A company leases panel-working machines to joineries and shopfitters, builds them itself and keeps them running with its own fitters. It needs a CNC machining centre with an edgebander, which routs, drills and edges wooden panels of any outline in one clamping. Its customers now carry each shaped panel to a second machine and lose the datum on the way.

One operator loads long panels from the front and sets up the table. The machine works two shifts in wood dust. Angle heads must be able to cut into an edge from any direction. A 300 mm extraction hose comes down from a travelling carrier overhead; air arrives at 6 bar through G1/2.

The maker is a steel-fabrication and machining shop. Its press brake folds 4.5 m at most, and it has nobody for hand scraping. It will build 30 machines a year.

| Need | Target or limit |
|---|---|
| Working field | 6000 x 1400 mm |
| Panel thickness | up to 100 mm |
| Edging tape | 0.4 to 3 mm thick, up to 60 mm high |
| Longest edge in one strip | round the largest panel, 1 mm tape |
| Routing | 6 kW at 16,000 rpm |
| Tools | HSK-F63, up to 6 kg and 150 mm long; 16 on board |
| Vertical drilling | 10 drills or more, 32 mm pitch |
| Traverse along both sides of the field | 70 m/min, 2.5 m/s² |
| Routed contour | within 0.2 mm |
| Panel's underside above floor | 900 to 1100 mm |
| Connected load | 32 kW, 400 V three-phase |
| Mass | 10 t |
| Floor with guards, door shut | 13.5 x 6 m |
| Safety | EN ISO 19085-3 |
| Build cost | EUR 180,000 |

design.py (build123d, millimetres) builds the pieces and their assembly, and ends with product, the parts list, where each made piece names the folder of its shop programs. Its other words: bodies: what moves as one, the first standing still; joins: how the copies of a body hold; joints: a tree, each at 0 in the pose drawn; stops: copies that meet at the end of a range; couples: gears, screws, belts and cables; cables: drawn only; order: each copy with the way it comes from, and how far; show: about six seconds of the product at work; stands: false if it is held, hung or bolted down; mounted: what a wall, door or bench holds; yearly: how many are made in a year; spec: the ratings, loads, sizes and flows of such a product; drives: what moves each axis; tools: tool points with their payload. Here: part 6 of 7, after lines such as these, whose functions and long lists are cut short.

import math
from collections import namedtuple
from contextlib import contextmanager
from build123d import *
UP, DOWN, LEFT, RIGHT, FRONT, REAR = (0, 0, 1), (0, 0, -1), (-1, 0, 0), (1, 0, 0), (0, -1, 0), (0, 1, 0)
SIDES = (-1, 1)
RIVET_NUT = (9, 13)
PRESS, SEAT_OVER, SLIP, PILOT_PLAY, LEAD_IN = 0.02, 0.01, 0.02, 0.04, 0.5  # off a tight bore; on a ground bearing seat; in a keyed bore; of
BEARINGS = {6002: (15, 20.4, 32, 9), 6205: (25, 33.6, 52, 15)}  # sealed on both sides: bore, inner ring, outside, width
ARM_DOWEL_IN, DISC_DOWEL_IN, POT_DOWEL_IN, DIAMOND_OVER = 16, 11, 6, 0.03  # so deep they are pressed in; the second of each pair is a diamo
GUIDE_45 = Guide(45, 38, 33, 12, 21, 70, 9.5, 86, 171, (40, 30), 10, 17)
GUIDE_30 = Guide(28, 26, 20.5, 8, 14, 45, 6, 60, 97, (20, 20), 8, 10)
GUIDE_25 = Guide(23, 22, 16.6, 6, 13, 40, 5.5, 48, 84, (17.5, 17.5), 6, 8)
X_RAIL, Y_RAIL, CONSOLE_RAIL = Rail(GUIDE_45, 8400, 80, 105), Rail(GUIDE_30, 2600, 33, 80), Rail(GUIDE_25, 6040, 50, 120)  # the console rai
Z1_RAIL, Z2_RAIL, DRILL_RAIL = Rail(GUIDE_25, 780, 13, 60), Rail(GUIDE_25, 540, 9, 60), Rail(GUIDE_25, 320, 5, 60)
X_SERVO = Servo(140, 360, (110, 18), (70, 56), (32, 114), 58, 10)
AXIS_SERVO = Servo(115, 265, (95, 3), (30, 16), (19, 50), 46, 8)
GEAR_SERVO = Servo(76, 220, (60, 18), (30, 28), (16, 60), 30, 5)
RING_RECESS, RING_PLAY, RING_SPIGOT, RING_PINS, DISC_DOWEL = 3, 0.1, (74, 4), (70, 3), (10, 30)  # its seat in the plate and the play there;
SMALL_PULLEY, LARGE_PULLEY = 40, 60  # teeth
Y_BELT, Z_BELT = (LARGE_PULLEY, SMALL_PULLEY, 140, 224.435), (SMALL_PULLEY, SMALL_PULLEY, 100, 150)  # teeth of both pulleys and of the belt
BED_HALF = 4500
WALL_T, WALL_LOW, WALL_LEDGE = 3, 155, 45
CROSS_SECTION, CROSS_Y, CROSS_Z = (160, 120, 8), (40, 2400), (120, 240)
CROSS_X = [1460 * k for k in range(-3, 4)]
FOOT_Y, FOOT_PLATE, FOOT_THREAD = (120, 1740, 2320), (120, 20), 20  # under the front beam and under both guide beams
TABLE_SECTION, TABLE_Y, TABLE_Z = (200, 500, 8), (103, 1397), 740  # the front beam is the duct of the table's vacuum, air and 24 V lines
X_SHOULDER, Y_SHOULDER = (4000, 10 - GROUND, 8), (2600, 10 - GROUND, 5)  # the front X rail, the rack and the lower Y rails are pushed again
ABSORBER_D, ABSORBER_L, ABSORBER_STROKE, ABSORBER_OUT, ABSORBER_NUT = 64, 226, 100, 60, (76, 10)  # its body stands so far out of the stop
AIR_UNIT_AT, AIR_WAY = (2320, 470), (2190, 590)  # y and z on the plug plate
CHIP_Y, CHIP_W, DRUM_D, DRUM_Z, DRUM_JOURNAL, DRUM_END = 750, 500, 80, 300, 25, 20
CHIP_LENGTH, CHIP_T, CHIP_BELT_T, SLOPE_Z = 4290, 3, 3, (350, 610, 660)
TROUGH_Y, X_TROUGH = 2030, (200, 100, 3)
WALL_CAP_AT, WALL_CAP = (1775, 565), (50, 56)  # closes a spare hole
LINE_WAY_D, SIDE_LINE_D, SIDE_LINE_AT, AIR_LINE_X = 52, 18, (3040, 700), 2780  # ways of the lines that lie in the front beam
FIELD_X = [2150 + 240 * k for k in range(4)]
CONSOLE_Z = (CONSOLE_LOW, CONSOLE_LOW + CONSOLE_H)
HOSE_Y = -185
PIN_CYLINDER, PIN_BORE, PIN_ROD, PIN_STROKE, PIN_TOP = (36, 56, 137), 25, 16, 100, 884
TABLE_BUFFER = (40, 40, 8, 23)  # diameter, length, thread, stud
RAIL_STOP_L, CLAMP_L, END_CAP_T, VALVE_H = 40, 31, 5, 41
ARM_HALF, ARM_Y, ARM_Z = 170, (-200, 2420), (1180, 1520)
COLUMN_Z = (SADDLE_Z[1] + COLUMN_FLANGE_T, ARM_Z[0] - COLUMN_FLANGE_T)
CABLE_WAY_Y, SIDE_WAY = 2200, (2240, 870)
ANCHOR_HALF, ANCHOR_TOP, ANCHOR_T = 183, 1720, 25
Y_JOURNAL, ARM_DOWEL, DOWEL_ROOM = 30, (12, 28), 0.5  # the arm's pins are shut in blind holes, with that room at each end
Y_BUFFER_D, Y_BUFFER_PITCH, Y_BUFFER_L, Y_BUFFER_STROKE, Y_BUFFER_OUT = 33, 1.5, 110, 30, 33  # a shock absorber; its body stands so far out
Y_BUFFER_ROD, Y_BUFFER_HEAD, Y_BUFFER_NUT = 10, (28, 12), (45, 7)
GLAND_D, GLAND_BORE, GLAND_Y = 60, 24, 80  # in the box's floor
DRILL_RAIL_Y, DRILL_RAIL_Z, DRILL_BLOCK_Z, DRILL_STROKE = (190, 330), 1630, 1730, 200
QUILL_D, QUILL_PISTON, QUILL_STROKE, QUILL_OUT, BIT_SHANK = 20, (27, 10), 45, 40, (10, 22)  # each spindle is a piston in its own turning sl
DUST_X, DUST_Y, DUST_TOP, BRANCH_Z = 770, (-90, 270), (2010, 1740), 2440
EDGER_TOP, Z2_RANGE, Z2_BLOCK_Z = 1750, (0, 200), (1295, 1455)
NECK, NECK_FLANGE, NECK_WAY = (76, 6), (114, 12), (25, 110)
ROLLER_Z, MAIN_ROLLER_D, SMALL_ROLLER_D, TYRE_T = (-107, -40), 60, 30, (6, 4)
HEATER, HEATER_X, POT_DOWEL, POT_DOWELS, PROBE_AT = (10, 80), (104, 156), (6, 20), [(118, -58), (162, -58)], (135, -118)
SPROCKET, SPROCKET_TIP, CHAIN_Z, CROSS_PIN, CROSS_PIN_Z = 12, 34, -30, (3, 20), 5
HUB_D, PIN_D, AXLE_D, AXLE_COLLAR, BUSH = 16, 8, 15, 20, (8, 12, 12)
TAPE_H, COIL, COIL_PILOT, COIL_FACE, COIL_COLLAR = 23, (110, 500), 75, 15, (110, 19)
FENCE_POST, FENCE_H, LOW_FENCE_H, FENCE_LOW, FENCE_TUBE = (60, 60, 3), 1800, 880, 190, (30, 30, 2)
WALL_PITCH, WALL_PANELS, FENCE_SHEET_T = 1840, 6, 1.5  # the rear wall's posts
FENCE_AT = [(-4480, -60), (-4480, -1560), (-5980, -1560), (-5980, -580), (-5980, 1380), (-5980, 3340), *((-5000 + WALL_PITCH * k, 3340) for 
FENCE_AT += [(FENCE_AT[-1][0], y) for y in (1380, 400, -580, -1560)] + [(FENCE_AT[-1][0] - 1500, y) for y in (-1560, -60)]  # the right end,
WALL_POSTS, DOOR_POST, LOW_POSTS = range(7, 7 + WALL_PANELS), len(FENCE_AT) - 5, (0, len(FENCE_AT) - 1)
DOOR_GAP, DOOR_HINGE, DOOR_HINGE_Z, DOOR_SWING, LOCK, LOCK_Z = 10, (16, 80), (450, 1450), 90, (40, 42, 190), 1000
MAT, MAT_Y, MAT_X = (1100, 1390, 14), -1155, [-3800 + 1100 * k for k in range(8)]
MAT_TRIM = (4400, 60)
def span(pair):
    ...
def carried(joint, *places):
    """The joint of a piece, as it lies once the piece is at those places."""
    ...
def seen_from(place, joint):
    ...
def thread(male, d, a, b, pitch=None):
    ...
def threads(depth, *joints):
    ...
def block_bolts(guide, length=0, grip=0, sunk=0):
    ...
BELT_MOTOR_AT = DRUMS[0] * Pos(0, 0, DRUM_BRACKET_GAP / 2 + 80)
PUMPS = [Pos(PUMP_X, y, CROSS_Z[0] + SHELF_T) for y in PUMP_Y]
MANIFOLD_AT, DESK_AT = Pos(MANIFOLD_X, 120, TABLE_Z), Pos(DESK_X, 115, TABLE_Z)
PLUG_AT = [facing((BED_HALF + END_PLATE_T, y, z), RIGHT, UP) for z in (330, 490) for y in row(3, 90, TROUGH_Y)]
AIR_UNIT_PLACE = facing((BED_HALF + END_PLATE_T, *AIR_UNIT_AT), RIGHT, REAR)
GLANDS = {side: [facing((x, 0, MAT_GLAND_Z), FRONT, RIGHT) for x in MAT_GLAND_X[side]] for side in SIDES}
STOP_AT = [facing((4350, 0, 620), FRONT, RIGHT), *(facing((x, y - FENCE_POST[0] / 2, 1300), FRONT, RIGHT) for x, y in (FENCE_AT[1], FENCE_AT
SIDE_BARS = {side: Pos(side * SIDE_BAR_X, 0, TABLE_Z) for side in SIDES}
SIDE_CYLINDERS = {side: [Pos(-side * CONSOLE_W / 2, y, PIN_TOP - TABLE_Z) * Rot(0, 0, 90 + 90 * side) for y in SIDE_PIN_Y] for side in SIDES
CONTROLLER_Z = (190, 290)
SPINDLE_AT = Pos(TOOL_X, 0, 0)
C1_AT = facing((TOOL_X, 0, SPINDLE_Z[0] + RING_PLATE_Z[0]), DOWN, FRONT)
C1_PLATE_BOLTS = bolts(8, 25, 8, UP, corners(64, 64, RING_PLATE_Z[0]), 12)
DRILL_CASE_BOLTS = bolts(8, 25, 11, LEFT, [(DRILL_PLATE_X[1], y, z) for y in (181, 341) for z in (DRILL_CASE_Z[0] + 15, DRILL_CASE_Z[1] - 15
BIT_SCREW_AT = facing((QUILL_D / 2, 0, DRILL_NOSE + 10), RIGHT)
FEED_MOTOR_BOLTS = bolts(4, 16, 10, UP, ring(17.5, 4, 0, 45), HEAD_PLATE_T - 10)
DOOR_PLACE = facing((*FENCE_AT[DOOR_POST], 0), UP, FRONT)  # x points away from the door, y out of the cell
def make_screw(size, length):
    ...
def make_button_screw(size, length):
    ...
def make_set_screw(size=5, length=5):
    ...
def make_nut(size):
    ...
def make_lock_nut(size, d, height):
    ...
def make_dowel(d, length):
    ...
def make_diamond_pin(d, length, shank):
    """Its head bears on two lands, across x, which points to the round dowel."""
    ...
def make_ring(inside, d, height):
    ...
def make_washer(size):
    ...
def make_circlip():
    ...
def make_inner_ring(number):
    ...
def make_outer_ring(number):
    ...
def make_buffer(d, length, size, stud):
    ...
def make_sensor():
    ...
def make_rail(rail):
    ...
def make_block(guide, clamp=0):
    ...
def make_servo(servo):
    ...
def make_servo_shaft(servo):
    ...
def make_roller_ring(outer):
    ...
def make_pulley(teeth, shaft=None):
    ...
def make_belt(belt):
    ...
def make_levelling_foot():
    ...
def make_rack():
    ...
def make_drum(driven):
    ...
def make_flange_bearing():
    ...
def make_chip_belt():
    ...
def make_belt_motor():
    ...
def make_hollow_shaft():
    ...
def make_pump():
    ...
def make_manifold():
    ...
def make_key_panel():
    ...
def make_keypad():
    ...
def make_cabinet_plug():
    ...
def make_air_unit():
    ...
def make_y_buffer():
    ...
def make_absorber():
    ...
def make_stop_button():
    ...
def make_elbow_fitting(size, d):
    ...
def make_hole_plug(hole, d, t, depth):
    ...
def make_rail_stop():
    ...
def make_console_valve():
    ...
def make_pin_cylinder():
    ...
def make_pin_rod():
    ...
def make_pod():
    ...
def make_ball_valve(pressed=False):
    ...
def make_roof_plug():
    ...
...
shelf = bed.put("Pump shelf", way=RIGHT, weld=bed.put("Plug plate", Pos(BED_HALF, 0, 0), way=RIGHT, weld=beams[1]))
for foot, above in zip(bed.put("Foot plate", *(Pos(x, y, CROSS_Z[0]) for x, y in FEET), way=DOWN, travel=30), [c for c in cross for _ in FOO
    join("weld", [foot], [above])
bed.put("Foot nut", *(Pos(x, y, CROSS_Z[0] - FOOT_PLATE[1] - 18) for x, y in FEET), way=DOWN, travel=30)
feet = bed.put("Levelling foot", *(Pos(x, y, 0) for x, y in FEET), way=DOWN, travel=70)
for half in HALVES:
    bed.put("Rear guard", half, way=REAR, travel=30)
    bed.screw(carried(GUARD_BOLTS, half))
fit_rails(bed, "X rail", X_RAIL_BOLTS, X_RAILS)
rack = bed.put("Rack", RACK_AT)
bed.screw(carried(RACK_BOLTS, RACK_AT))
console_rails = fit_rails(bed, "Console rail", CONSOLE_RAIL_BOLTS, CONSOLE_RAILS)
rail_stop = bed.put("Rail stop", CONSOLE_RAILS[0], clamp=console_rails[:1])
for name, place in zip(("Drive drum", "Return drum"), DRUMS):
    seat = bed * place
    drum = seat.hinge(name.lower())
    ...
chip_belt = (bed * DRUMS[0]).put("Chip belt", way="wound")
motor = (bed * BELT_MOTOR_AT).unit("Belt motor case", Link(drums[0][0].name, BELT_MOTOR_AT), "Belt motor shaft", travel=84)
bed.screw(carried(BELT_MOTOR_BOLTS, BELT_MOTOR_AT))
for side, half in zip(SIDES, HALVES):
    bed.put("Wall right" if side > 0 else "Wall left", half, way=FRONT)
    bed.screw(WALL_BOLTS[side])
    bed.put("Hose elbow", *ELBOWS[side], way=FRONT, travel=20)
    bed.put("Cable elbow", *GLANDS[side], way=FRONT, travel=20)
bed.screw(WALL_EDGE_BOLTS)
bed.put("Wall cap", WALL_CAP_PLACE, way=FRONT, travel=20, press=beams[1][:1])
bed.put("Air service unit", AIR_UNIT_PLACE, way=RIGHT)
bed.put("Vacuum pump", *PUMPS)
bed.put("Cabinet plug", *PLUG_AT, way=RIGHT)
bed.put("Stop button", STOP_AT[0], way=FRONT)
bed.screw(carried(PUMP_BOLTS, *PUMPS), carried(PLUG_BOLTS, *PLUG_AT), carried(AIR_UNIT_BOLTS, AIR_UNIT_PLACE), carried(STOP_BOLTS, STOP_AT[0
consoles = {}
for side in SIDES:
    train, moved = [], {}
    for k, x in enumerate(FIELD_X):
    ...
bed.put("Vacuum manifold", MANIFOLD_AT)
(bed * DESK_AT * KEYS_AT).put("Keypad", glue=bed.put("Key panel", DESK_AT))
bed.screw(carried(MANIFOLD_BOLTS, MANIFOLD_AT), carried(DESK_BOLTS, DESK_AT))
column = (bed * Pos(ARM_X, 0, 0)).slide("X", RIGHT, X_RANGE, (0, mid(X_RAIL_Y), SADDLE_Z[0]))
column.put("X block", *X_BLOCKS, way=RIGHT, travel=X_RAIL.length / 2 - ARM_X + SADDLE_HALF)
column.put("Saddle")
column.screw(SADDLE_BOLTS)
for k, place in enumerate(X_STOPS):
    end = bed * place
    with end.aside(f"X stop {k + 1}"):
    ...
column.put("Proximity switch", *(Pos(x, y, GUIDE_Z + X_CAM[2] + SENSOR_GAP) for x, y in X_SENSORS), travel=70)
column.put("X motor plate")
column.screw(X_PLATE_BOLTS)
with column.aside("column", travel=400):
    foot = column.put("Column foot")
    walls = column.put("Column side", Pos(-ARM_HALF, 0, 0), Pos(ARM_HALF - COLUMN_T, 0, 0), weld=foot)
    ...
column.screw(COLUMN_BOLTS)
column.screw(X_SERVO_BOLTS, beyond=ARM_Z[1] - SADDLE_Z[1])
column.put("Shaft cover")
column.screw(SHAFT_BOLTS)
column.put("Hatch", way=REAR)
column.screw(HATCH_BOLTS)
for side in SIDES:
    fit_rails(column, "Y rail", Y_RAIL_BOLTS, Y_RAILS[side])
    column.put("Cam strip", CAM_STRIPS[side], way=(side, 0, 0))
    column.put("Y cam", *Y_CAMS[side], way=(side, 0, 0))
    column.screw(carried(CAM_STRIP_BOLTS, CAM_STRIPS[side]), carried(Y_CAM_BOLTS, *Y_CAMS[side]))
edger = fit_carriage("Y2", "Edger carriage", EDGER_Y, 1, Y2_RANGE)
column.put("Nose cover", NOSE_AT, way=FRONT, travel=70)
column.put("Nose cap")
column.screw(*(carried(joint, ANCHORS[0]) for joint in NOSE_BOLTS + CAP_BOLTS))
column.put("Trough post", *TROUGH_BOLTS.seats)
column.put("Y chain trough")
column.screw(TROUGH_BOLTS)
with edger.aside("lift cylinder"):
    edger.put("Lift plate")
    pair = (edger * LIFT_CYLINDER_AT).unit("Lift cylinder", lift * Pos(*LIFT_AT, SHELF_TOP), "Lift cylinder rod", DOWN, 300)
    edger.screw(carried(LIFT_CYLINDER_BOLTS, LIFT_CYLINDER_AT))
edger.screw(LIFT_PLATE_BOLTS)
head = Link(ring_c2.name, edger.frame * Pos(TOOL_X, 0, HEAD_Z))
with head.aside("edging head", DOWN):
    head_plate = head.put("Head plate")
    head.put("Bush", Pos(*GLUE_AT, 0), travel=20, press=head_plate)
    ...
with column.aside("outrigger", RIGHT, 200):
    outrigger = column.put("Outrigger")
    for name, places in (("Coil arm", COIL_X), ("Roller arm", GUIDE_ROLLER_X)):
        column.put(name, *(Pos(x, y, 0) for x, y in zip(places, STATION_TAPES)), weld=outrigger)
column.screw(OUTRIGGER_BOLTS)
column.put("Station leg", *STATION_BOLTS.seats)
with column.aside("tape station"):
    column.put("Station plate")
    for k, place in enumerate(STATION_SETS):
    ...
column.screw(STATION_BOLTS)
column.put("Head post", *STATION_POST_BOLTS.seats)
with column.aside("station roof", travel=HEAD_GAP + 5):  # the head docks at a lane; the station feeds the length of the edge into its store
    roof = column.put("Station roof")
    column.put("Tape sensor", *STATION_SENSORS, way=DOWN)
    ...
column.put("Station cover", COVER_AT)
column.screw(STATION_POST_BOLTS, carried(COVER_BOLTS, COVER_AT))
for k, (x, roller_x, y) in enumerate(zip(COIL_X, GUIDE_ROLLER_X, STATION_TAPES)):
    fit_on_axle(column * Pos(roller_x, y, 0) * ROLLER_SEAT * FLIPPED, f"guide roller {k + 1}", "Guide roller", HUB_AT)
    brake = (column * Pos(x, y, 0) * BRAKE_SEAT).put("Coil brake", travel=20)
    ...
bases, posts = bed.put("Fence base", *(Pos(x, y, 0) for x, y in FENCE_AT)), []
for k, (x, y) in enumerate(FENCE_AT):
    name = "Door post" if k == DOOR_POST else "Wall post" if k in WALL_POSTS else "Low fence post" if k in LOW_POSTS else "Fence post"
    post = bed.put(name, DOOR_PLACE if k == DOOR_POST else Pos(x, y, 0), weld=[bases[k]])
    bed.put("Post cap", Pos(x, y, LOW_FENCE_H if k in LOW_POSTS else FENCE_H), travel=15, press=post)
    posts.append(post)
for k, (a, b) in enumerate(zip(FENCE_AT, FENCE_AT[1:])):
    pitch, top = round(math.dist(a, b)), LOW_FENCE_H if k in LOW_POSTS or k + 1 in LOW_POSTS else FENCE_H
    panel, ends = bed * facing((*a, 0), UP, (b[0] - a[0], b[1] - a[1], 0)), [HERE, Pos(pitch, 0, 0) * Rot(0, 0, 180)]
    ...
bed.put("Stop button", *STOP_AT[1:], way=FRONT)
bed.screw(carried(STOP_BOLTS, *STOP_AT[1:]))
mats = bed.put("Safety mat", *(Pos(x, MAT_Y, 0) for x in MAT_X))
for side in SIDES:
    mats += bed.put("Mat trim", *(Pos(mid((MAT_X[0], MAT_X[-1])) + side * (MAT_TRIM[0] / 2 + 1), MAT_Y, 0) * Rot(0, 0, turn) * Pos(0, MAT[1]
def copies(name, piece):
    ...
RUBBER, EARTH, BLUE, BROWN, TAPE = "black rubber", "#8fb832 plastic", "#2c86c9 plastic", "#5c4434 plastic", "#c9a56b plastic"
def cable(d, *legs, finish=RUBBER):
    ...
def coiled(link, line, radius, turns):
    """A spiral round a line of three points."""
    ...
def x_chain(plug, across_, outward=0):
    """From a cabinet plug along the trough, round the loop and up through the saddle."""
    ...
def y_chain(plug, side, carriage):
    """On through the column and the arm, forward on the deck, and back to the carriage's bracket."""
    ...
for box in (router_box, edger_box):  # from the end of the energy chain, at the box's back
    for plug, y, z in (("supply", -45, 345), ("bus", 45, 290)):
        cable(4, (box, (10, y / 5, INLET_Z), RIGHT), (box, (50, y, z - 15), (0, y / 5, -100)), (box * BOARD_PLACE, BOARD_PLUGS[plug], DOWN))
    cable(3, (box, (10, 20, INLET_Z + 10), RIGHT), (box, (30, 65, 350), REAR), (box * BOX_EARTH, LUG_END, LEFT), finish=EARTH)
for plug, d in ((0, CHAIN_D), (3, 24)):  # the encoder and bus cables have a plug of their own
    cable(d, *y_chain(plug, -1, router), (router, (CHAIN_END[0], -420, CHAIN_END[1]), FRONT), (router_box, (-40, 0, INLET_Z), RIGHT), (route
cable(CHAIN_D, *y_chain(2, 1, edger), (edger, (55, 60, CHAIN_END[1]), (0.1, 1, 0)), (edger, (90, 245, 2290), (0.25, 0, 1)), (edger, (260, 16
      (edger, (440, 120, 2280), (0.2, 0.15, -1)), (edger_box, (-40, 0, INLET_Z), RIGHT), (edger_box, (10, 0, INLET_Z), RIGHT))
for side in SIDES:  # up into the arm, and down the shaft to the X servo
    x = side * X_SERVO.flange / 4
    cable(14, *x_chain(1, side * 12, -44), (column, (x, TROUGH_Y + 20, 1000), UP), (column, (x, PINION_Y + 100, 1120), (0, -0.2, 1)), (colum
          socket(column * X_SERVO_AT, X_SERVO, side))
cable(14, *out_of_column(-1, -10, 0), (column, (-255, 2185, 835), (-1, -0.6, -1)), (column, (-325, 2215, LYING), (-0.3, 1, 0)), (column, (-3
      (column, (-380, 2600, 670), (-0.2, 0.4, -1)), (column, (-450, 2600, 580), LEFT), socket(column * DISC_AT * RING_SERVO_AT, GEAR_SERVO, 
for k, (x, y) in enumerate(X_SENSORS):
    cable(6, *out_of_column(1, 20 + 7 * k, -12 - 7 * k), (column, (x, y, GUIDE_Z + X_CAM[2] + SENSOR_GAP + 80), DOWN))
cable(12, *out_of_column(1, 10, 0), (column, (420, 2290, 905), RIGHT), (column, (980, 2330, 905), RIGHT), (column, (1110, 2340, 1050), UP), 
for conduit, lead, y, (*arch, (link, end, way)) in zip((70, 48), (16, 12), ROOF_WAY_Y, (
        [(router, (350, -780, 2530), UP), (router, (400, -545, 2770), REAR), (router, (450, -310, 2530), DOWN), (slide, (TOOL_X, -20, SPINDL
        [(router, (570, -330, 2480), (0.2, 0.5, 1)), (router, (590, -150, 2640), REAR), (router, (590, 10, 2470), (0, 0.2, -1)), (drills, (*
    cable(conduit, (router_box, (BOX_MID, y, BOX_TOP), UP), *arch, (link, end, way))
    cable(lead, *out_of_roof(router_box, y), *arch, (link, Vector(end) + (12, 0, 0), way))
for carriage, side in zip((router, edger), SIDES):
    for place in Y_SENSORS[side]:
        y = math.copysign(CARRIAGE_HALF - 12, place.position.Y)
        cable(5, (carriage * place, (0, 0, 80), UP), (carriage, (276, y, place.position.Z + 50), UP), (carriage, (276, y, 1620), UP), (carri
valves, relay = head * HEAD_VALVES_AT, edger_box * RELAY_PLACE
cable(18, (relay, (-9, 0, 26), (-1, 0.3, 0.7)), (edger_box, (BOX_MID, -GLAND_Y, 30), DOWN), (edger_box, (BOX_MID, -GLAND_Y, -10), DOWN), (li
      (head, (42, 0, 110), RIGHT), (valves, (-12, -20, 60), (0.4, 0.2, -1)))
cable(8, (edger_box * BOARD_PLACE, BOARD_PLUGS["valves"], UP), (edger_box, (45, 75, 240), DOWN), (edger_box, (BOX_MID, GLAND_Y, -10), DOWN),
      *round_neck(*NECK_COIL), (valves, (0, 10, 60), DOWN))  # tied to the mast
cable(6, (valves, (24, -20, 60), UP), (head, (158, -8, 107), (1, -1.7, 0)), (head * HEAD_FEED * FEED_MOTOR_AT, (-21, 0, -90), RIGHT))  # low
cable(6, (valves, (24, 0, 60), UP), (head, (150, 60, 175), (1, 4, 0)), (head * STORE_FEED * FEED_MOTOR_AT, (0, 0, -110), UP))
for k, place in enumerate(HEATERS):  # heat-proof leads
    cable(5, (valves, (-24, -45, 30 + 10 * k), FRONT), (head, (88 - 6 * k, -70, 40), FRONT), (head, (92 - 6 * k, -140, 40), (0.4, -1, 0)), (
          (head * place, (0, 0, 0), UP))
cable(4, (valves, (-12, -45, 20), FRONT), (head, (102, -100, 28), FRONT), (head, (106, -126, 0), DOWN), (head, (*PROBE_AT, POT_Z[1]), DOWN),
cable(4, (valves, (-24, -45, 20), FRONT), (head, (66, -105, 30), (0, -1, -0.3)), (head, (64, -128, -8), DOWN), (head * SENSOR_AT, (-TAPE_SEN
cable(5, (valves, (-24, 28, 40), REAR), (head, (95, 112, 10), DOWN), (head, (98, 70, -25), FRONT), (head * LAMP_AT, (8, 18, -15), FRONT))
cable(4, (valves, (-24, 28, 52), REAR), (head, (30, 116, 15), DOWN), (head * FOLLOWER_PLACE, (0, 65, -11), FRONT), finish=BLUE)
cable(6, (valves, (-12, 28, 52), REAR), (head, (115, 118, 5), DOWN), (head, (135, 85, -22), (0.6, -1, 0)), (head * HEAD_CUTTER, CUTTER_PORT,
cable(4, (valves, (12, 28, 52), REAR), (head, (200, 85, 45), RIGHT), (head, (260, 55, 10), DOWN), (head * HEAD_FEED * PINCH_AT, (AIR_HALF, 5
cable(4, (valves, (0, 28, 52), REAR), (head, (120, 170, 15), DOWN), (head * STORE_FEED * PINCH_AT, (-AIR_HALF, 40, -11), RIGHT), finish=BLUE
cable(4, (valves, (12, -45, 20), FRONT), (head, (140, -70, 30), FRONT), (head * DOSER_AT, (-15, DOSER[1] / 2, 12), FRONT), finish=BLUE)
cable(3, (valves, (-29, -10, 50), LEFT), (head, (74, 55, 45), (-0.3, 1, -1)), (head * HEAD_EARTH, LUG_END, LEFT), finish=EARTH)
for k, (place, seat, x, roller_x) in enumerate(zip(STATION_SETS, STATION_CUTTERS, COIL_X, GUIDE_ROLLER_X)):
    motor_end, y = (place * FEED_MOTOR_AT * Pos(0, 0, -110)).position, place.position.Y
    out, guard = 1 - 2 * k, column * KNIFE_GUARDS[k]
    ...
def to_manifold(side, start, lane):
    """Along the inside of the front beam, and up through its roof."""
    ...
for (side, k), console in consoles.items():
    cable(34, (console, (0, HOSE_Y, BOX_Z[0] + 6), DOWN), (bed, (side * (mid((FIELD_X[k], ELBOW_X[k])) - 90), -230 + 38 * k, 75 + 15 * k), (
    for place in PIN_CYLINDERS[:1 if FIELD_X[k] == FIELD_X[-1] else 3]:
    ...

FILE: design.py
for side in SIDES:
    bar = bed * SIDE_BARS[side]
    for k, place in enumerate(SIDE_CYLINDERS[side]):
        x, z = side * SIDE_LINE_AT[0], SIDE_LINE_AT[1] + 3 - 6 * k
        cable(5, (bar * place, (18, 0, -PIN_CYLINDER[2]), DOWN), (bed, (x, place.position.Y - 30, z), FRONT), (bed, (x, TABLE_Y[0] + 70, z), FRONT), *to_manifold(side, x, 1 + k), finish=BLUE)
    console, x = consoles[side, 3], side * (FIELD_X[-1] + 110)
    spiral = [(x + side * 230, -170, 170), (x + side * 150, -250, 42), (x - side * 50, -130, 70)]
    cable(8, (console, (side * 60, HOSE_Y + 25, CONSOLE_Z[0] - 22), REAR), (console, (side * 75, -90, 700), DOWN), (bed, (x + side * 90, -140, 330), (side * 0.6, 0, -1)),
          *coiled(bed, spiral, 32, 20), (bed, (x - side * 150, -20, 100), (-side * 0.5, 1, 0)), (bed, (side * AIR_LINE_X, TABLE_Y[0], CROSS_Z[1] - 20), UP), (bed, (side * AIR_LINE_X, TABLE_Y[0], CROSS_Z[1] + 60), UP), *to_manifold(side, side * AIR_LINE_X, 10), finish=BLUE)
    for k, place in enumerate(GLANDS[side]):
        cable(6, (bed * place, (0, 0, -14), DOWN), *to_manifold(side, place.position.X + 200, (4, 5, 7, 8)[k]))
        cable(12, (bed * place, (0, -26.4, 21), FRONT), (bed, (place.position.X + 110, -110, 70), (1, -1, -0.8)), (bed, (place.position.X + 330, MAT_Y + MAT[1] / 2 + MAT_TRIM[1] - 15, 10), FRONT))
cable(76, (bed * MANIFOLD_AT, (-162, 0, 155), (-1, -0.3, 0)), (bed, (3730, -150, 700), (-0.2, -0.7, -1)), (bed, (3830, -380, 240), (0.5, -0.1, -1)), (bed, (4200, -330, 45), RIGHT), (bed, (5000, -200, 60), (1, 0.3, 0.1)),
      (bed, (5300, 100, 330), (0, 1, 0.5)), (bed * PUMPS[0], (130, -120, 350), LEFT), finish=BROWN)
cable(76, (bed * MANIFOLD_AT, (-162, 0, 65), (-1, -0.5, 0)), (bed, (3800, -60, 720), (-0.6, -0.6, -1)), (bed, (3640, -140, 440), (-0.5, -0.25, -1)), (bed, (3590, -230, 200), (0.15, -0.2, -1)), (bed, (3800, -230, 45), (1, 0.2, 0)),
      (bed, (4070, -120, 380), (0.15, 0, 1)), (bed, (4480, 25, 805), (1, 0.5, -0.05)), (bed, (5300, 500, 700), (0.3, 1, 0)), (bed * PUMPS[1], (130, -120, 350), LEFT), finish=BROWN)
for k, place in enumerate(PUMPS):
    cable(14, (bed * place, (0, 180, 270), REAR), (bed, (4560, place.position.Y + 380, 440 + 20 * k), REAR), (bed, (4560, 1800, 420 + 20 * k), REAR), (bed, (4540, 1960, 415), REAR), (bed * PLUG_AT[4], (-58, 10 - 20 * k, 30), RIGHT))
cable(12, (bed * BELT_MOTOR_AT, (-50, 200, 40), LEFT), (bed, (20 - BED_HALF, 340, 350), DOWN), (bed, (20 - BED_HALF, 480, 150), REAR), (bed, (20 - BED_HALF, 1800, 150), REAR), (bed, (20 - BED_HALF, 1885, 235), UP),
      (bed, (CROSS_X[0], 1885, CROSS_Z[1] + 70), RIGHT), (bed, (CHIP_LENGTH + 20, 1885, CROSS_Z[1] + 70), RIGHT), (bed * PLUG_AT[4], (0, 0, 0), UP))
cable(8, (bed * DESK_AT, (40, 40, 60), REAR), (bed, (3600, 230, 790), RIGHT), (bed * MANIFOLD_AT, (-100, 55, 60), FRONT))
cable(10, (bed * MANIFOLD_AT, (150, 0, 60), RIGHT), (bed, (4530, 250, 760), (0.3, 1, -0.6)), (bed, (4530, 1700, 610), REAR), (bed * PLUG_AT[4], (58, 0, 30), LEFT))
cable(8, (bed * STOP_AT[0], (34, 0, 25), RIGHT), (bed, (4540, 20, 600), REAR), (bed, (4545, 1900, 630), REAR), (bed * PLUG_AT[5], (58, 10, 30), LEFT))
cable(8, (bed * STOP_AT[1], (0, -34, 25), FRONT), (bed, (FENCE_AT[1][0] + 50, FENCE_AT[1][1] - 50, 200), DOWN), (bed, (FENCE_AT[1][0] + 100, -1400, 8), REAR), (bed, (FENCE_AT[1][0] + 100, -200, 8), REAR),
      (bed, (-4200, -20, 8), RIGHT), (bed, (-AIR_LINE_X - 300, 20, 8), RIGHT), (bed, (-AIR_LINE_X, TABLE_Y[0] + 4, CROSS_Z[1] - 20), UP), (bed, (-AIR_LINE_X, TABLE_Y[0] + 4, CROSS_Z[1] + 60), UP), *to_manifold(-1, -AIR_LINE_X, 11))
x, y, _ = STOP_AT[2].position
cable(8, (bed * STOP_AT[2], (0, -34, 25), FRONT), (bed, (x, y - 25, 200), DOWN), (bed, (x + 150, y - 200, 8), (1, -1, 0)), (bed, (4640, 2400, 8), FRONT), (bed, (4560, 2200, 330), UP), (bed * PLUG_AT[5], (-30, -20, 30), REAR))
x, y = FENCE_AT[DOOR_POST]
cable(8, (bed * DOOR_PLACE, (-50, -24, LOCK_Z), DOWN), (bed, (x - 40, y + 50, 200), DOWN), (bed, (x - 200, y + 200, 8), (-1, 1, 0)), (bed, (5200, 1900, 8), (-1, 0.5, 0)), (bed, (4600, 2210, 330), UP), (bed * PLUG_AT[5], (0, -20, 30), REAR))
cable(6, (bed * AIR_UNIT_PLACE, (62, -70, 34), FRONT), (bed, (4560, 2290, 300), FRONT), (bed, (4545, 2190, 420), UP), (bed * PLUG_AT[5], (-20, -21.5, 30), REAR))
cable(12, (bed * AIR_UNIT_PLACE, (-93, 20, 20), LEFT), (bed, (4540, AIR_WAY[0], 550), UP), (bed, (BED_HALF + 10, *AIR_WAY), LEFT), (bed, (BED_HALF - 20, *AIR_WAY), LEFT), *x_chain(1, 0, -30)[1:],
      (column, (20, TROUGH_Y + 150, 1000), REAR), (column, (0, CABLE_WAY_Y + 40, COLUMN_Z[1]), UP), *y_chain(1, 1, edger)[-7:], finish=BLUE)  # to the energy chains, where it is teed to both units and to the tape station
cable(12, (bed * AIR_UNIT_PLACE, (-93, 20, 45), LEFT), (bed, (4575, 2150, 620), (0, -1, 0.5)), (bed, (4560, 1700, 660), FRONT), (bed, (4540, 300, 790), (-0.3, -1, 0.3)), (bed * MANIFOLD_AT, (150, 0, 110), LEFT), finish=BLUE)


if __name__ == "__main__":
    assembly = Compound(children=[
        *copies("Cross member", make_cross_member()),  # Cross member
        *copies("Front beam left", make_front_beam(-1)),  # Front beam left
        *copies("Rear beam", make_rear_beam()),  # Rear beam
        *copies("Guide beam", make_guide_beam()),  # Guide beam
        *copies("Belt bed", make_belt_bed()),  # Belt bed
        *copies("X chain trough", make_x_chain_trough()),  # X chain trough
        *copies("Chip slope", make_chip_slope()),  # Chip slope
        *copies("X stop", make_x_stop()),  # X stop
        *copies("X stop foot", make_x_stop_foot()),  # X stop foot
        *copies("Front guide beam", make_guide_beam(True)),  # Front guide beam
        *copies("X gusset", make_x_gusset()),  # X gusset
        *copies("X shoulder", make_shoulder(X_SHOULDER)),  # X shoulder
        *copies("Chip chute", make_chip_chute()),  # Chip chute
        *copies("Shock absorber", make_absorber()),  # Shock absorber
        *copies("Absorber nut", make_lock_nut(ABSORBER_D, *ABSORBER_NUT)),  # Absorber nut
        *copies("Drum bracket", make_drum_bracket()),  # Drum bracket
        *copies("Front beam right", make_front_beam(1)),  # Front beam right
        *copies("X seat", make_x_seat()),  # X seat
        *copies("Rack seat", make_rack_seat()),  # Rack seat
        *copies("Console seat", make_console_seat()),  # Console seat
        *copies("X cam", make_x_cam()),  # X cam
        *copies("End plate", make_end_plate()),  # End plate
        *copies("Plug plate", make_end_plate(True)),  # Plug plate
        *copies("Pump shelf", make_pump_shelf()),  # Pump shelf
        *copies("Foot plate", make_foot_plate()),  # Foot plate
        *copies("Foot nut", make_nut(FOOT_THREAD)),  # Foot nut
        *copies("Levelling foot", make_levelling_foot()),  # Levelling foot
        *copies("Rear guard", make_rear_guard()),  # Rear guard
        *copies("X rail", make_rail(X_RAIL)),  # X rail
        *copies("Rack", make_rack()),  # Rack
        *copies("Console rail", make_rail(CONSOLE_RAIL)),  # Console rail
        *copies("Rail stop", make_rail_stop()),  # Rail stop
        *copies("Drive drum", make_drum(True)),  # Drive drum
        *copies("Flange bearing", make_flange_bearing()),  # Flange bearing
        *copies("Flange bearing ring", make_ring(DRUM_JOURNAL, 34, 35.8)),  # Flange bearing ring
        *copies("Large washer", make_washer(12)),  # Large washer
        *copies("Nut M12", make_nut(12)),  # Nut M12
        *copies("Return drum", make_drum(False)),  # Return drum
        *copies("Chip belt", make_chip_belt()),  # Chip belt
        *copies("Belt motor case", make_belt_motor()),  # Belt motor case
        *copies("Belt motor shaft", make_hollow_shaft()),  # Belt motor shaft
        *copies("Wall left", make_wall(-1)),  # Wall left
        *copies("Hose elbow", make_elbow_fitting(20, 40)),  # Hose elbow
        *copies("Cable elbow", make_elbow_fitting(12, 22)),  # Cable elbow
        *copies("Wall right", make_wall(1)),  # Wall right
        *copies("Vacuum pump", make_pump()),  # Vacuum pump
        *copies("Cabinet plug", make_cabinet_plug()),  # Cabinet plug
        *copies("Air service unit", make_air_unit()),  # Air service unit
        *copies("Wall cap", make_hole_plug(WALL_CAP[0] + 4 * PRESS, WALL_CAP[1], 3, WALL_T + TABLE_SECTION[2])),  # Wall cap
        *copies("Stop button", make_stop_button()),  # Stop button
        *copies("Console", make_console()),  # Console
        *copies("Clamping block", make_block(GUIDE_25, CLAMP_L)),  # Clamping block
        *copies("Ball valve", make_ball_valve()),  # Ball valve
        *copies("Pressed ball valve", make_ball_valve(True)),  # Pressed ball valve
        *copies("Roof plug", make_roof_plug()),  # Roof plug
        *copies("End cap", make_end_cap()),  # End cap
        *copies("Console valve", make_console_valve()),  # Console valve
        *copies("Console box", make_console_box()),  # Console box
        *copies("Table buffer", make_buffer(*TABLE_BUFFER)),  # Table buffer
        *copies("Pin cylinder", make_pin_cylinder()),  # Pin cylinder
        *copies("Pin rod", make_pin_rod()),  # Pin rod
        *copies("Stop pin", make_stop_pin()),  # Stop pin
        *copies("Loading rail", make_loading_rail()),  # Loading rail
        *copies("Washer", make_washer(6)),  # Washer
        *copies("Pod", make_pod()),  # Pod
        *copies("Side bar", make_side_bar()),  # Side bar
        *copies("Side strip", make_side_strip()),  # Side strip
        *copies("Vacuum manifold", make_manifold()),  # Vacuum manifold
        *copies("Key panel", make_key_panel()),  # Key panel
        *copies("Keypad", make_keypad()),  # Keypad
        *copies("X block", make_block(GUIDE_45)),  # X block
        *copies("Saddle", make_saddle()),  # Saddle
        *copies("Proximity switch", make_sensor()),  # Proximity switch
        *copies("X motor plate", make_x_motor_plate()),  # X motor plate
        *copies("X servo case", make_servo(X_SERVO)),  # X servo case
        *copies("X servo shaft", make_servo_shaft(X_SERVO)),  # X servo shaft
        *copies("X pinion", make_x_pinion()),  # X pinion
        *copies("Large set screw", make_set_screw(8, 10)),  # Large set screw
        *copies("Column foot", make_column_foot()),  # Column foot
        *copies("Column side", make_column_side()),  # Column side
        *copies("Column front", make_column_wall()),  # Column front
        *copies("Column back", make_column_wall(True)),  # Column back
        *copies("Column head", make_column_head()),  # Column head
        *copies("Dowel", make_dowel(*ARM_DOWEL)),  # Dowel
        *copies("Diamond pin", make_diamond_pin(*ARM_DOWEL, ARM_DOWEL_IN)),  # Diamond pin
        *copies("Arm floor", make_arm_floor()),  # Arm floor
        *copies("Arm rib", make_arm_rib()),  # Arm rib
        *copies("Arm end", make_arm_rib(True)),  # Arm end
        *copies("Arm side", make_arm_side()),  # Arm side
        *copies("Arm side left", make_arm_side(-1)),  # Arm side left
        *copies("Y shoulder", make_shoulder(Y_SHOULDER)),  # Y shoulder
        *copies("Shaft cover", make_shaft_cover()),  # Shaft cover
        *copies("Arm roof", make_arm_roof()),  # Arm roof
        *copies("Hatch", make_hatch()),  # Hatch
        *copies("Y rail", make_rail(Y_RAIL)),  # Y rail
        *copies("Cam strip", make_cam_strip()),  # Cam strip
        *copies("Y cam", make_y_cam()),  # Y cam
        *copies("Disc post", make_disc_post()),  # Disc post
        *copies("Disc plate", make_disc_plate()),  # Disc plate
        *copies("Ring bearing outer", make_roller_ring(True)),  # Ring bearing outer
        *copies("Ring bearing inner", make_roller_ring(False)),  # Ring bearing inner
        *copies("Ring gear", make_ring_gear()),  # Ring gear
        *copies("Gear servo case", make_servo(GEAR_SERVO)),  # Gear servo case
        *copies("Gear servo shaft", make_servo_shaft(GEAR_SERVO)),  # Gear servo shaft
        *copies("Ring pinion", make_ring_pinion()),  # Ring pinion
        *copies("Set screw", make_set_screw()),  # Set screw
        *copies("Tool disc", make_tool_disc()),  # Tool disc
        *copies("Disc dowel", make_dowel(*DISC_DOWEL)),  # Disc dowel
        *copies("Disc diamond pin", make_diamond_pin(*DISC_DOWEL, DISC_DOWEL_IN)),  # Disc diamond pin
        *copies("Tool fork", make_fork()),  # Tool fork
        *copies("Tool", make_tool()),  # Tool
        *copies("Y block", make_block(GUIDE_30)),  # Y block
        *copies("Router carriage", make_router_carriage()),  # Router carriage

        *copies("Nut bracket", make_nut_bracket()),  # Nut bracket
        *copies("Nut housing", make_nut_housing()),  # Nut housing
        *copies("Driven nut", make_driven_nut()),  # Driven nut
        *copies("Large pulley", make_pulley(LARGE_PULLEY)),  # Large pulley
        *copies("Y servo case", make_servo(AXIS_SERVO)),  # Y servo case
        *copies("Y servo shaft", make_servo_shaft(AXIS_SERVO)),  # Y servo shaft
        *copies("Servo pulley", make_pulley(SMALL_PULLEY, AXIS_SERVO.shaft[0])),  # Servo pulley
        *copies("Y belt", make_belt(Y_BELT)),  # Y belt
        *copies("Washer M8", make_washer(8)),  # Washer M8
        *copies("Nut M8", make_nut(8)),  # Nut M8
        *copies("Y screw", make_y_screw()),  # Y screw
        *copies("Chain bracket", make_chain_bracket()),  # Chain bracket
        *copies("Edger carriage", make_edger_carriage()),  # Edger carriage
        *copies("Anchor plate", make_anchor_plate()),  # Anchor plate
        *copies("Y stop", make_y_stop()),  # Y stop
        *copies("Y buffer", make_y_buffer()),  # Y buffer
        *copies("Y buffer nut", make_lock_nut(Y_BUFFER_D, *Y_BUFFER_NUT)),  # Y buffer nut
        *copies("Nose cap", make_nose_cap()),  # Nose cap
        *copies("Y lock nut", make_lock_nut(Y_JOURNAL, 45, 7)),  # Y lock nut
        *copies("Nose cover", make_nose_cover()),  # Nose cover
        *copies("Trough post", make_trough_post()),  # Trough post
        *copies("Y chain trough", make_y_chain_trough()),  # Y chain trough
        *copies("Riser", make_riser()),  # Riser
        *copies("Z1 rail", make_rail(Z1_RAIL)),  # Z1 rail
        *copies("Z1 block", make_block(GUIDE_25)),  # Z1 block
        *copies("Z foot", make_z_foot()),  # Z foot
        *copies("Z screw", make_z_screw()),  # Z screw
        *copies("Z nut", make_z_nut()),  # Z nut
        *copies("Z nut block", make_z_nut_block()),  # Z nut block
        *copies("Bearing 6205 inner", make_inner_ring(6205)),  # Bearing 6205 inner
        *copies("Bearing 6205 outer", make_outer_ring(6205)),  # Bearing 6205 outer
        *copies("Z head", make_z_head()),  # Z head
        *copies("Thrust bearing outer", make_thrust_bearing(True)),  # Thrust bearing outer
        *copies("Thrust bearing inner", make_thrust_bearing(False)),  # Thrust bearing inner
        *copies("Z lock nut", make_lock_nut(25, 38, 16)),  # Z lock nut
        *copies("Screw pulley", make_pulley(SMALL_PULLEY, 20)),  # Screw pulley
        *copies("Motor stool", make_motor_stool()),  # Motor stool
        *copies("Z servo case", make_servo(AXIS_SERVO)),  # Z servo case
        *copies("Z servo shaft", make_servo_shaft(AXIS_SERVO)),  # Z servo shaft
        *copies("Z belt", make_belt(Z_BELT)),  # Z belt
        *copies("Z slide", make_z_slide()),  # Z slide
        *copies("Cheek", make_cheek()),  # Cheek
        *copies("Spindle case", make_spindle()),  # Spindle case
        *copies("Spindle shaft", make_spindle_shaft()),  # Spindle shaft
        *copies("C1 plate", make_c1_plate()),  # C1 plate
        *copies("Drill rail", make_rail(DRILL_RAIL)),  # Drill rail
        *copies("Drill plate", make_drill_plate()),  # Drill plate
        *copies("Drill block carriage", make_block(GUIDE_25)),  # Drill block carriage
        *copies("Boring head case", make_boring_head()),  # Boring head case
        *copies("Boring head rotor", make_boring_rotor()),  # Boring head rotor
        *copies("Boring head sleeve", make_boring_sleeve()),  # Boring head sleeve
        *copies("Boring head spindle", make_boring_spindle()),  # Boring head spindle
        *copies("Left drill bit", make_drill_bit()),  # Left drill bit
        *copies("Drill bit", make_drill_bit()),  # Drill bit
        *copies("Drill cylinder", make_drill_cylinder()),  # Drill cylinder
        *copies("Drill cylinder rod", make_piston_rod(50, 20, DRILL_STROKE + 35, 12, 18)),  # Drill cylinder rod
        *copies("Hood", make_hood()),  # Hood
        *copies("Snout", make_snout()),  # Snout
        *copies("Hood beam", make_hood_beam()),  # Hood beam
        *copies("Hood back front", make_hood_back(1)),  # Hood back front
        *copies("Hood back rear", make_hood_back(-1)),  # Hood back rear
        *copies("Curtain", make_curtain()),  # Curtain
        *copies("Curtain bar", make_curtain_bar()),  # Curtain bar
        *copies("Nut M4", make_nut(4)),  # Nut M4
        *copies("Box bracket", make_box_bracket()),  # Box bracket
        *copies("Control box", make_control_box()),  # Control box
        *copies("Box gland", make_grommet(GLAND_D, GLAND_BORE)),  # Box gland
        *copies("Earth lug", make_earth_lug()),  # Earth lug
        *copies("Valve board", make_valve_board()),  # Valve board
        *copies("Box lid", make_box_lid()),  # Box lid
        *copies("Valve terminal", make_valve_terminal()),  # Valve terminal
        *copies("Duct post", make_duct_post()),  # Duct post
        *copies("Post plate", make_post_plate()),  # Post plate
        *copies("Duct floor", make_duct_floor()),  # Duct floor
        *copies("Duct side", make_duct_side()),  # Duct side
        *copies("Duct flank", make_duct_flank()),  # Duct flank
        *copies("Duct end", make_duct_end()),  # Duct end
        *copies("Duct tip", make_duct_tip()),  # Duct tip
        *copies("Duct cover", make_duct_tip(True)),  # Duct cover
        *copies("Duct roof", make_duct_floor(True)),  # Duct roof
        *copies("Duct bulkhead", make_duct_bulkhead()),  # Duct bulkhead
        *copies("Duct spigot", make_duct_spigot()),  # Duct spigot
        *copies("Collar back", make_collar_back()),  # Collar back
        *copies("Collar", make_collar()),  # Collar
        *copies("Branch pipe", make_branch_pipe()),  # Branch pipe
        *copies("Pipe elbow", make_pipe_elbow()),  # Pipe elbow
        *copies("Nozzle tall", make_nozzle(DUST_TOP[0])),  # Nozzle tall
        *copies("Hose of tall nozzle", make_dust_hose(0)),  # Hose of tall nozzle
        *copies("Nozzle short", make_nozzle(DUST_TOP[1])),  # Nozzle short
        *copies("Hose of short nozzle", make_dust_hose(1)),  # Hose of short nozzle
        *copies("Y piece", make_y_piece()),  # Y piece
        *copies("Trunk hose", make_trunk_hose()),  # Trunk hose
        *copies("Main hose", make_main_hose()),  # Main hose
        *copies("Band clamp", make_band_clamp()),  # Band clamp
        *copies("Z2 rail", make_rail(Z2_RAIL)),  # Z2 rail
        *copies("Z2 block", make_block(GUIDE_25)),  # Z2 block
        *copies("Edger slide", make_edger_slide()),  # Edger slide
        *copies("Gusset", make_gusset()),  # Gusset
        *copies("Shelf", make_shelf()),  # Shelf
        *copies("Lift plate", make_lift_plate()),  # Lift plate
        *copies("Lift cylinder", make_lift_cylinder()),  # Lift cylinder
        *copies("Lift cylinder rod", make_piston_rod(80, 25, span(Z2_RANGE) + 100, 20, 40)),  # Lift cylinder rod
        *copies("Mast", make_mast()),  # Mast
        *copies("Heater relay", make_relay()),  # Heater relay
        *copies("Heater box lid", make_box_lid(CONTROLLER_Z)),  # Heater box lid
        *copies("Temperature controller", make_temperature_controller()),  # Temperature controller
        *copies("Head plate", make_head_plate()),  # Head plate
        *copies("Bush", make_ring(BUSH[0], BUSH[1] + 2 * PRESS, BUSH[2])),  # Bush
        *copies("Axle", make_axle()),  # Axle
        *copies("Bearing 6002 inner", make_inner_ring(6002)),  # Bearing 6002 inner
        *copies("Bearing 6002 outer", make_outer_ring(6002)),  # Bearing 6002 outer
        *copies("Main roller", make_main_roller()),  # Main roller
        *copies("Circlip", make_circlip()),  # Circlip
        *copies("Main tyre", make_ring(MAIN_ROLLER_D - 2 * TYRE_T[0] + 0.04, MAIN_ROLLER_D, span(ROLLER_Z))),  # Main tyre
        *copies("Air slide", make_air_slide()),  # Air slide
        *copies("Air slide table", make_air_table()),  # Air slide table
        *copies("Small roller", make_small_roller()),  # Small roller
        *copies("Small tyre", make_ring(SMALL_ROLLER_D - 2 * TYRE_T[1] + 0.04, SMALL_ROLLER_D, span(ROLLER_Z))),  # Small tyre
        *copies("Shoulder screw", make_shoulder_screw()),  # Shoulder screw
        *copies("Feed motor case", make_feed_motor()),  # Feed motor case
        *copies("Feed motor shaft", make_feed_shaft()),  # Feed motor shaft
        *copies("Feed roller", make_feed_roller()),  # Feed roller
        *copies("Sprocket", make_sprocket()),  # Sprocket
        *copies("Cross pin", make_dowel(*CROSS_PIN)),  # Cross pin
        *copies("Glue roller", make_glue_roller()),  # Glue roller
        *copies("Roller chain", make_roller_chain()),  # Roller chain
        *copies("Tape sensor", make_tape_sensor()),  # Tape sensor
        *copies("Heating lamp", make_lamp()),  # Heating lamp
        *copies("Lamp pad", make_lamp_pad()),  # Lamp pad
        *copies("Tape store", make_tape_store()),  # Tape store
        *copies("Turn block", make_turn_block()),  # Turn block
        *copies("Tape turn", make_tape_turn()),  # Tape turn
        *copies("Turn back", make_turn_back()),  # Turn back
        *copies("Store guide", make_tape_guide(True)),  # Store guide
        *copies("Head post", make_head_post()),  # Head post
        *copies("Head floor", make_head_floor()),  # Head floor
        *copies("Cutter cylinder", make_cutter_cylinder()),  # Cutter cylinder
        *copies("Cutter rod", make_cutter_rod()),  # Cutter rod
        *copies("Knife holder", make_knife_holder()),  # Knife holder
        *copies("Knife", make_knife()),  # Knife
        *copies("Anvil", make_anvil()),  # Anvil
        *copies("Pot spacer", make_pot_spacer()),  # Pot spacer
        *copies("Glue pot", make_glue_pot()),  # Glue pot
        *copies("Glue sump", make_glue_sump()),  # Glue sump
        *copies("Sump lid", make_sump_lid()),  # Sump lid
        *copies("Drain plug", make_set_screw(10, 10)),  # Drain plug
        *copies("Small dowel", make_dowel(*POT_DOWEL)),  # Small dowel
        *copies("Small diamond pin", make_diamond_pin(*POT_DOWEL, POT_DOWEL_IN)),  # Small diamond pin
        *copies("Level probe", make_level_probe()),  # Level probe
        *copies("Dosing valve", make_dosing_valve()),  # Dosing valve
        *copies("Pot heater", make_heater()),  # Pot heater
        *copies("Tape guide", make_tape_guide()),  # Tape guide
        *copies("Hopper", make_hopper()),  # Hopper
        *copies("Valve block", make_valve_block()),  # Valve block
        *copies("Neck", make_neck()),  # Neck
        *copies("Neck flange", make_neck_flange()),  # Neck flange
        *copies("Grommet", make_grommet(NECK_WAY[0], 21)),  # Grommet
        *copies("Outrigger", make_outrigger()),  # Outrigger
        *copies("Coil arm", make_coil_arm()),  # Coil arm
        *copies("Station leg", make_station_leg()),  # Station leg
        *copies("Station plate", make_station_plate()),  # Station plate
        *copies("Station roof", make_station_roof()),  # Station roof
        *copies("Station cover", make_station_cover()),  # Station cover
        *copies("Knife guard", make_knife_guard()),  # Knife guard
        *copies("Station terminal", make_valve_terminal()),  # Station terminal
        *copies("Roller arm", make_roller_arm()),  # Roller arm
        *copies("Guide roller", make_guide_roller()),  # Guide roller
        *copies("Clamp collar", make_clamp_collar()),  # Clamp collar
        *copies("Coil brake", make_coil_brake()),  # Coil brake
        *copies("Coil hub", make_coil_hub()),  # Coil hub
        *copies("Coil plate", make_coil_plate()),  # Coil plate
        *copies("Tape coil", make_ring(*COIL, TAPE_H)),  # Tape coil
        *copies("Fence base", make_fence_base()),  # Fence base
        *copies("Low fence post", make_fence_post(LOW_FENCE_H)),  # Low fence post
        *copies("Post cap", make_post_cap()),  # Post cap
        *copies("Fence post", make_fence_post()),  # Fence post
        *copies("Rivet nut", make_ring(6, *RIVET_NUT)),  # Rivet nut
        *copies("Low fence upright", make_fence_upright(LOW_FENCE_H)),  # Low fence upright
        *copies("Fence rail 1500", make_fence_rail(1500)),  # Fence rail 1500
        *copies("Low mesh", make_mesh(1500, LOW_FENCE_H)),  # Low mesh
        *copies("Fence upright", make_fence_upright()),  # Fence upright
        *copies("Mesh 1500", make_mesh(1500, FENCE_H)),  # Mesh 1500
        *copies("Fence rail 980", make_fence_rail(980)),  # Fence rail 980
        *copies("Mesh 980", make_mesh(980, FENCE_H)),  # Mesh 980
        *copies("Fence rail 1960", make_fence_rail(1960)),  # Fence rail 1960
        *copies("Mesh 1960", make_mesh(1960, FENCE_H)),  # Mesh 1960
        *copies("Fence sheet", make_fence_sheet()),  # Fence sheet
        *copies("Wall post", make_fence_post()),  # Wall post
        *copies("Fence rail 1840", make_fence_rail(WALL_PITCH)),  # Fence rail 1840
        *copies("Wall sheet", make_wall_sheet()),  # Wall sheet
        *copies("Door post", make_fence_post(lock=True)),  # Door post
        *copies("Fence rail 960", make_fence_rail(960)),  # Fence rail 960
        *copies("Door mesh", make_mesh(960, FENCE_H)),  # Door mesh
        *copies("Hinge pin half", make_hinge_half(-1)),  # Hinge pin half
        *copies("Hinge socket half", make_hinge_half(1)),  # Hinge socket half
        *copies("Door lock", make_door_lock()),  # Door lock
        *copies("Lock tongue", make_lock_tongue()),  # Lock tongue
        *copies("Safety mat", make_mat()),  # Safety mat
        *copies("Mat trim", make_mat_trim()),  # Mat trim
        *copies("Button screw M4x12 with thread lock", make_button_screw(4, 12)),  # Button screw M4x12 with thread lock
        *copies("Button screw M4x16 with thread lock", make_button_screw(4, 16)),  # Button screw M4x16 with thread lock
        *copies("Button screw M4x20 with thread lock", make_button_screw(4, 20)),  # Button screw M4x20 with thread lock
        *copies("Button screw M5x8 with thread lock", make_button_screw(5, 8)),  # Button screw M5x8 with thread lock
        *copies("Button screw M5x12 with thread lock", make_button_screw(5, 12)),  # Button screw M5x12 with thread lock
        *copies("Button screw M5x16 with thread lock", make_button_screw(5, 16)),  # Button screw M5x16 with thread lock
        *copies("Button screw M6x12 with thread lock", make_button_screw(6, 12)),  # Button screw M6x12 with thread lock
        *copies("Button screw M6x16 with thread lock", make_button_screw(6, 16)),  # Button screw M6x16 with thread lock
        *copies("Screw M3x8", make_screw(3, 8)),  # Screw M3x8
        *copies("Screw M4x12", make_screw(4, 12)),  # Screw M4x12
        *copies("Screw M4x16", make_screw(4, 16)),  # Screw M4x16
        *copies("Screw M4x20", make_screw(4, 20)),  # Screw M4x20
        *copies("Screw M4x25", make_screw(4, 25)),  # Screw M4x25
        *copies("Screw M4x35", make_screw(4, 35)),  # Screw M4x35
        *copies("Screw M5x12", make_screw(5, 12)),  # Screw M5x12
        *copies("Screw M5x20", make_screw(5, 20)),  # Screw M5x20
        *copies("Screw M5x25", make_screw(5, 25)),  # Screw M5x25
        *copies("Screw M5x30", make_screw(5, 30)),  # Screw M5x30
        *copies("Screw M5x35", make_screw(5, 35)),  # Screw M5x35
        *copies("Screw M5x40", make_screw(5, 40)),  # Screw M5x40
        *copies("Screw M5x45", make_screw(5, 45)),  # Screw M5x45
        *copies("Screw M5x50", make_screw(5, 50)),  # Screw M5x50
        *copies("Screw M5x55", make_screw(5, 55)),  # Screw M5x55
        *copies("Screw M5x70", make_screw(5, 70)),  # Screw M5x70
        *copies("Screw M6x12", make_screw(6, 12)),  # Screw M6x12
        *copies("Screw M6x16", make_screw(6, 16)),  # Screw M6x16
        *copies("Screw M6x20", make_screw(6, 20)),  # Screw M6x20
        *copies("Screw M6x25", make_screw(6, 25)),  # Screw M6x25
        *copies("Screw M6x30", make_screw(6, 30)),  # Screw M6x30
        *copies("Screw M6x35", make_screw(6, 35)),  # Screw M6x35
        *copies("Screw M6x40", make_screw(6, 40)),  # Screw M6x40
        *copies("Screw M6x50", make_screw(6, 50)),  # Screw M6x50
        *copies("Screw M6x70", make_screw(6, 70)),  # Screw M6x70
        *copies("Screw M8x20", make_screw(8, 20)),  # Screw M8x20
        *copies("Screw M8x25", make_screw(8, 25)),  # Screw M8x25
        *copies("Screw M8x30", make_screw(8, 30)),  # Screw M8x30
        *copies("Screw M8x35", make_screw(8, 35)),  # Screw M8x35
        *copies("Screw M8x40", make_screw(8, 40)),  # Screw M8x40
        *copies("Screw M8x80", make_screw(8, 80)),  # Screw M8x80
        *copies("Screw M8x150", make_screw(8, 150)),  # Screw M8x150
        *copies("Screw M10x30", make_screw(10, 30)),  # Screw M10x30
        *copies("Screw M10x40", make_screw(10, 40)),  # Screw M10x40
        *copies("Screw M10x45", make_screw(10, 45)),  # Screw M10x45
        *copies("Screw M10x55", make_screw(10, 55)),  # Screw M10x55
        *copies("Screw M10x130", make_screw(10, 130)),  # Screw M10x130
        *copies("Screw M10x140", make_screw(10, 140)),  # Screw M10x140
        *copies("Screw M10x170", make_screw(10, 170)),  # Screw M10x170
        *copies("Screw M10x240", make_screw(10, 240)),  # Screw M10x240
        *copies("Screw M12x40", make_screw(12, 40)),  # Screw M12x40
        *copies("Screw M16x40", make_screw(16, 40)),  # Screw M16x40
        *copies("Screw M16x45", make_screw(16, 45)),  # Screw M16x45
        *copies("Screw M16x55", make_screw(16, 55)),  # Screw M16x55
        *copies("Screw M16x70", make_screw(16, 70)),  # Screw M16x70
    ])


# ================================================================ Product
WHITE, RED, GREY, DARK, BLACK, BRIGHT = "#e4e3da paint", "#b01c22 paint", "#a9adae paint", "#3a3d42 paint", "black plastic", "steel"
STEEL, SHEET, ALU, TOUGH = "mild steel S235", "steel DC01", "aluminium 6061-T6", "steel C45"
AMBER, ANODISED = "#b08a3e plastic", "aluminium"


def made(material, finish, *names):
    return {name: {"folder": name.lower().replace(" ", "_"), "material": material, "finish": finish} for name in names}


def bought(sold_as, parts, **more):
    """Each part: its material, finish, grams, and its threads if it has any."""
    return {name: {"bought": sold_as, "material": part[0], "finish": part[1], "grams": part[2], **({"threads": part[3]} if part[3:] else {}), **more} for name, part in parts.items()}


def guide_set(rail, rail_name, blocks, rating, grams_a_metre, extra=""):
    g = rail.guide
    size = {GUIDE_45: "45, long", GUIDE_30: "30", GUIDE_25: "25"}[g]
    return bought(f"profile rail and carriage {size}, {rail.length} long, {rating} kN{extra}", {
        rail_name: ("bearing steel", BRIGHT, round(grams_a_metre * rail.length / 1000)),
        **{name: ("bearing steel", DARK, grams, threads(g.deep, block_bolts(g))) for name, grams in blocks.items()}})


def motor_set(sold_as, name, grams, finish=DARK, tapped=None):
    return bought(sold_as, {f"{name} case": ("aluminium", finish, grams[0], *([tapped] if tapped else [])), f"{name} shaft": ("steel", BRIGHT, grams[1])})


def along_z(male, d, a, b, pitch=None):
    return [thread(male, d, (0, 0, a), (0, 0, b), pitch)]


Y_END = span(ARM_Y) / 2 + ANCHOR_T
MAIN_HOSE_SET = "spiral hose 300, polyurethane, with its band clamp"
PIECES = {
    **made(STEEL, WHITE, "Cross member", "Foot plate", "Front beam left", "Front beam right", "Rear beam", "Front guide beam", "Guide beam", "End plate", "Plug plate", "Console seat", "X seat", "Rack seat",
           "Chip slope", "Belt bed", "X chain trough", "Drum bracket", "X stop", "X stop foot", "X gusset", "X shoulder", "X cam", "Chip chute", "Pump shelf", "Wall left", "Wall right", "Saddle", "X motor plate", "Column foot", "Column side",
           "Column front", "Column back", "Column head", "Arm side", "Arm side left", "Y shoulder", "Arm floor", "Arm roof", "Arm rib", "Arm end", "Anchor plate", "Chain bracket", "Hood beam", "Snout", "Outrigger", "Coil arm", "Roller arm",
           "Fence upright", "Low fence upright", "Fence rail 960", "Fence rail 980", "Fence rail 1500", "Fence rail 1840", "Fence rail 1960"),
    **made(SHEET, WHITE, "Hatch", "Shaft cover", "Nose cover", "Hood", "Hood back front", "Hood back rear"),
    **made(SHEET, GREY, "Rear guard", "Y chain trough", "Nose cap", "Knife guard", "Fence sheet"),
    **made(SHEET, DARK, "Wall sheet"),
    "Wall post": made(STEEL, DARK, "Fence post")["Fence post"],
    **made(SHEET, RED, "Console box", "Duct floor", "Duct side", "Duct flank", "Duct bulkhead", "Duct roof", "Duct end", "Duct tip", "Duct cover", "Collar", "Collar back", "Station cover"),
    **made(STEEL, RED, "Duct post", "Post plate", "Duct spigot", "Branch pipe", "Fence post", "Low fence post", "Door post", "Fence base"),
    **made(STEEL, "blackened steel", "Y cam", "Neck", "Neck flange", "Riser"),
    **made(STEEL, DARK, "Cam strip"),
    **made(STEEL, "zinc steel", "Trough post", "Disc post", "Station leg", "Head post"),
    **made("aluminium 6063-T6", ANODISED, "Console", "Side bar", "Curtain bar", "Mat trim"),
    **made(ALU, ANODISED, "End cap", "Y stop", "Disc plate", "C1 plate", "Tool disc", "Router carriage", "Edger carriage", "Nut bracket", "Z head", "Z foot", "Z nut block", "Motor stool", "Z slide",
           "Cheek", "Drill plate", "Box bracket", "Edger slide", "Shelf", "Gusset", "Lift plate", "Mast", "Head plate", "Head floor", "Main roller", "Small roller",
           "Glue pot", "Glue sump", "Sump lid", "Hopper", "Tape store", "Turn block", "Guide roller", "Knife holder", "Station plate", "Station roof", "Coil hub", "Coil plate"),
    **made("case-hardening steel 16MnCr5", BRIGHT, "X pinion", "Ring gear", "Ring pinion"),
    **made(TOUGH, "blackened steel", "Stop pin", "Axle", "Feed roller", "Glue roller"),
    **made("tool steel O1", BRIGHT, "Knife", "Anvil"),
    **made("stainless steel 304", "stainless steel", "Tape guide", "Store guide", "Turn back", "Pot spacer"),
    **made("stainless spring steel 301", "stainless steel", "Tape turn"),
    **made("phenolic laminate", "#4f8a55 plastic", "Loading rail", "Side strip"),
    **made("FR4", "green", "Valve board"),
    **{name: {"bought": f"{'ISO4762' if joint.kind == 'Screw' else 'ISO7380'} M{joint.size}x{joint.length}"} for name, joint in SCREWS.items()},
    **{f"Bearing {number} {part}": {"bought": f"BEARING {number}"} for number in BEARINGS for part in ("inner", "outer")},
    "Set screw": {"bought": "ISO4026 M5x5"}, "Large set screw": {"bought": "ISO4026 M8x10"}, "Drain plug": {"bought": "ISO4026 M10x10"}, "Foot nut": {"bought": "ISO4032 M20"},
    "Dowel": {"bought": "ISO2338 12x28"}, "Disc dowel": {"bought": "ISO2338 10x30"}, "Small dowel": {"bought": "ISO2338 6x20"}, "Cross pin": {"bought": "ISO2338 3x20"},
    **bought("diamond locating pin 12 x 28, hardened and ground", {"Diamond pin": ("steel", BRIGHT, 20)}),

    **bought("diamond locating pin 10 x 30, hardened and ground", {"Disc diamond pin": ("steel", BRIGHT, 14)}),
    **bought("diamond locating pin 6 x 20, hardened and ground", {"Small diamond pin": ("steel", BRIGHT, 3)}),
    "Washer": {"bought": "ISO7089 M6"}, "Large washer": {"bought": "ISO7089 M12"}, "Washer M8": {"bought": "ISO7089 M8"},
    "Nut M4": {"bought": "ISO4032 M4"}, "Nut M8": {"bought": "ISO4032 M8"}, "Nut M12": {"bought": "ISO4032 M12"},
    **bought("blind rivet nut M6, flush head", {"Rivet nut": ("steel", "zinc steel", 3, along_z(False, 6, 0, RIVET_NUT[1]))}),
    **guide_set(X_RAIL, "X rail", {"X block": 3610}, 94.5, 10410),
    **guide_set(Y_RAIL, "Y rail", {"Y block": 880}, 38.7, 4470),
    **guide_set(Z1_RAIL, "Z1 rail", {"Z1 block": 510}, 26.5, 3210),
    **guide_set(Z2_RAIL, "Z2 rail", {"Z2 block": 510}, 26.5, 3210),
    **guide_set(DRILL_RAIL, "Drill rail", {"Drill block carriage": 510}, 26.5, 3210),
    **guide_set(CONSOLE_RAIL, "Console rail", {"Clamping block": 870}, 26.5, 3210, ", with spring-applied rail brake, air released"),
    **motor_set("geared AC servo 150 N m at the output, 320 rpm, 400 V 5 kW, with encoder, brake 18 N m and planetary gearbox 10:1", "X servo", (26500, 1100)),
    **motor_set("AC servo motor 8 N m, 3000 rpm, 400 V 2.5 kW, with encoder", "Y servo", (9200, 250)),
    **motor_set("AC servo motor 8 N m, 3000 rpm, 400 V 2.5 kW, with encoder and brake 10 N m", "Z servo", (10200, 250)),
    **motor_set("geared AC servo 32 N m at the output, 120 rpm, 400 V 0.4 kW, with absolute multiturn encoder, brake and planetary gearbox 25:1", "Gear servo", (4000, 190)),
    **motor_set("worm gear motor 60 N m at the output, 35 rpm, 400 V 0.37 kW, hollow shaft 20", "Belt motor", (13400, 590), GREY),
    **motor_set("spindle motor 4 N m, 18000 rpm, 400 V 7.5 kW, air cooled, with encoder and HSK-F63 tool clamp, air released", "Spindle", (28500, 1500), ANODISED,
                threads(20, seen_from(SPINDLE_AT, carried(C1_PLATE_BOLTS, C1_AT)))),
    **bought("boring head with gearbox, 12 spindles at 32 pitch, each advanced 45 by air, with valve island 24 V 12 W and motor 3.6 N m, 4000 rpm, 400 V 1.5 kW, with encoder", {
        "Boring head case": ("aluminium", GREY, 19000, threads(16, DRILL_CASE_BOLTS)), "Boring head rotor": ("steel", BRIGHT, 300), "Boring head sleeve": ("steel", BRIGHT, 220),
        "Boring head spindle": ("steel", BRIGHT, 260, [thread(False, 5, BIT_SCREW_AT.position, (BIT_SHANK[0] / 2, 0, BIT_SCREW_AT.position.Z))])}),
    **motor_set("brushless gear motor 2 N m at the output, 4 N m peak, 200 rpm, 24 V 60 W, with encoder and its own positioning drive on RS-485", "Feed motor", (780, 25), tapped=threads(8, FEED_MOTOR_BOLTS)),
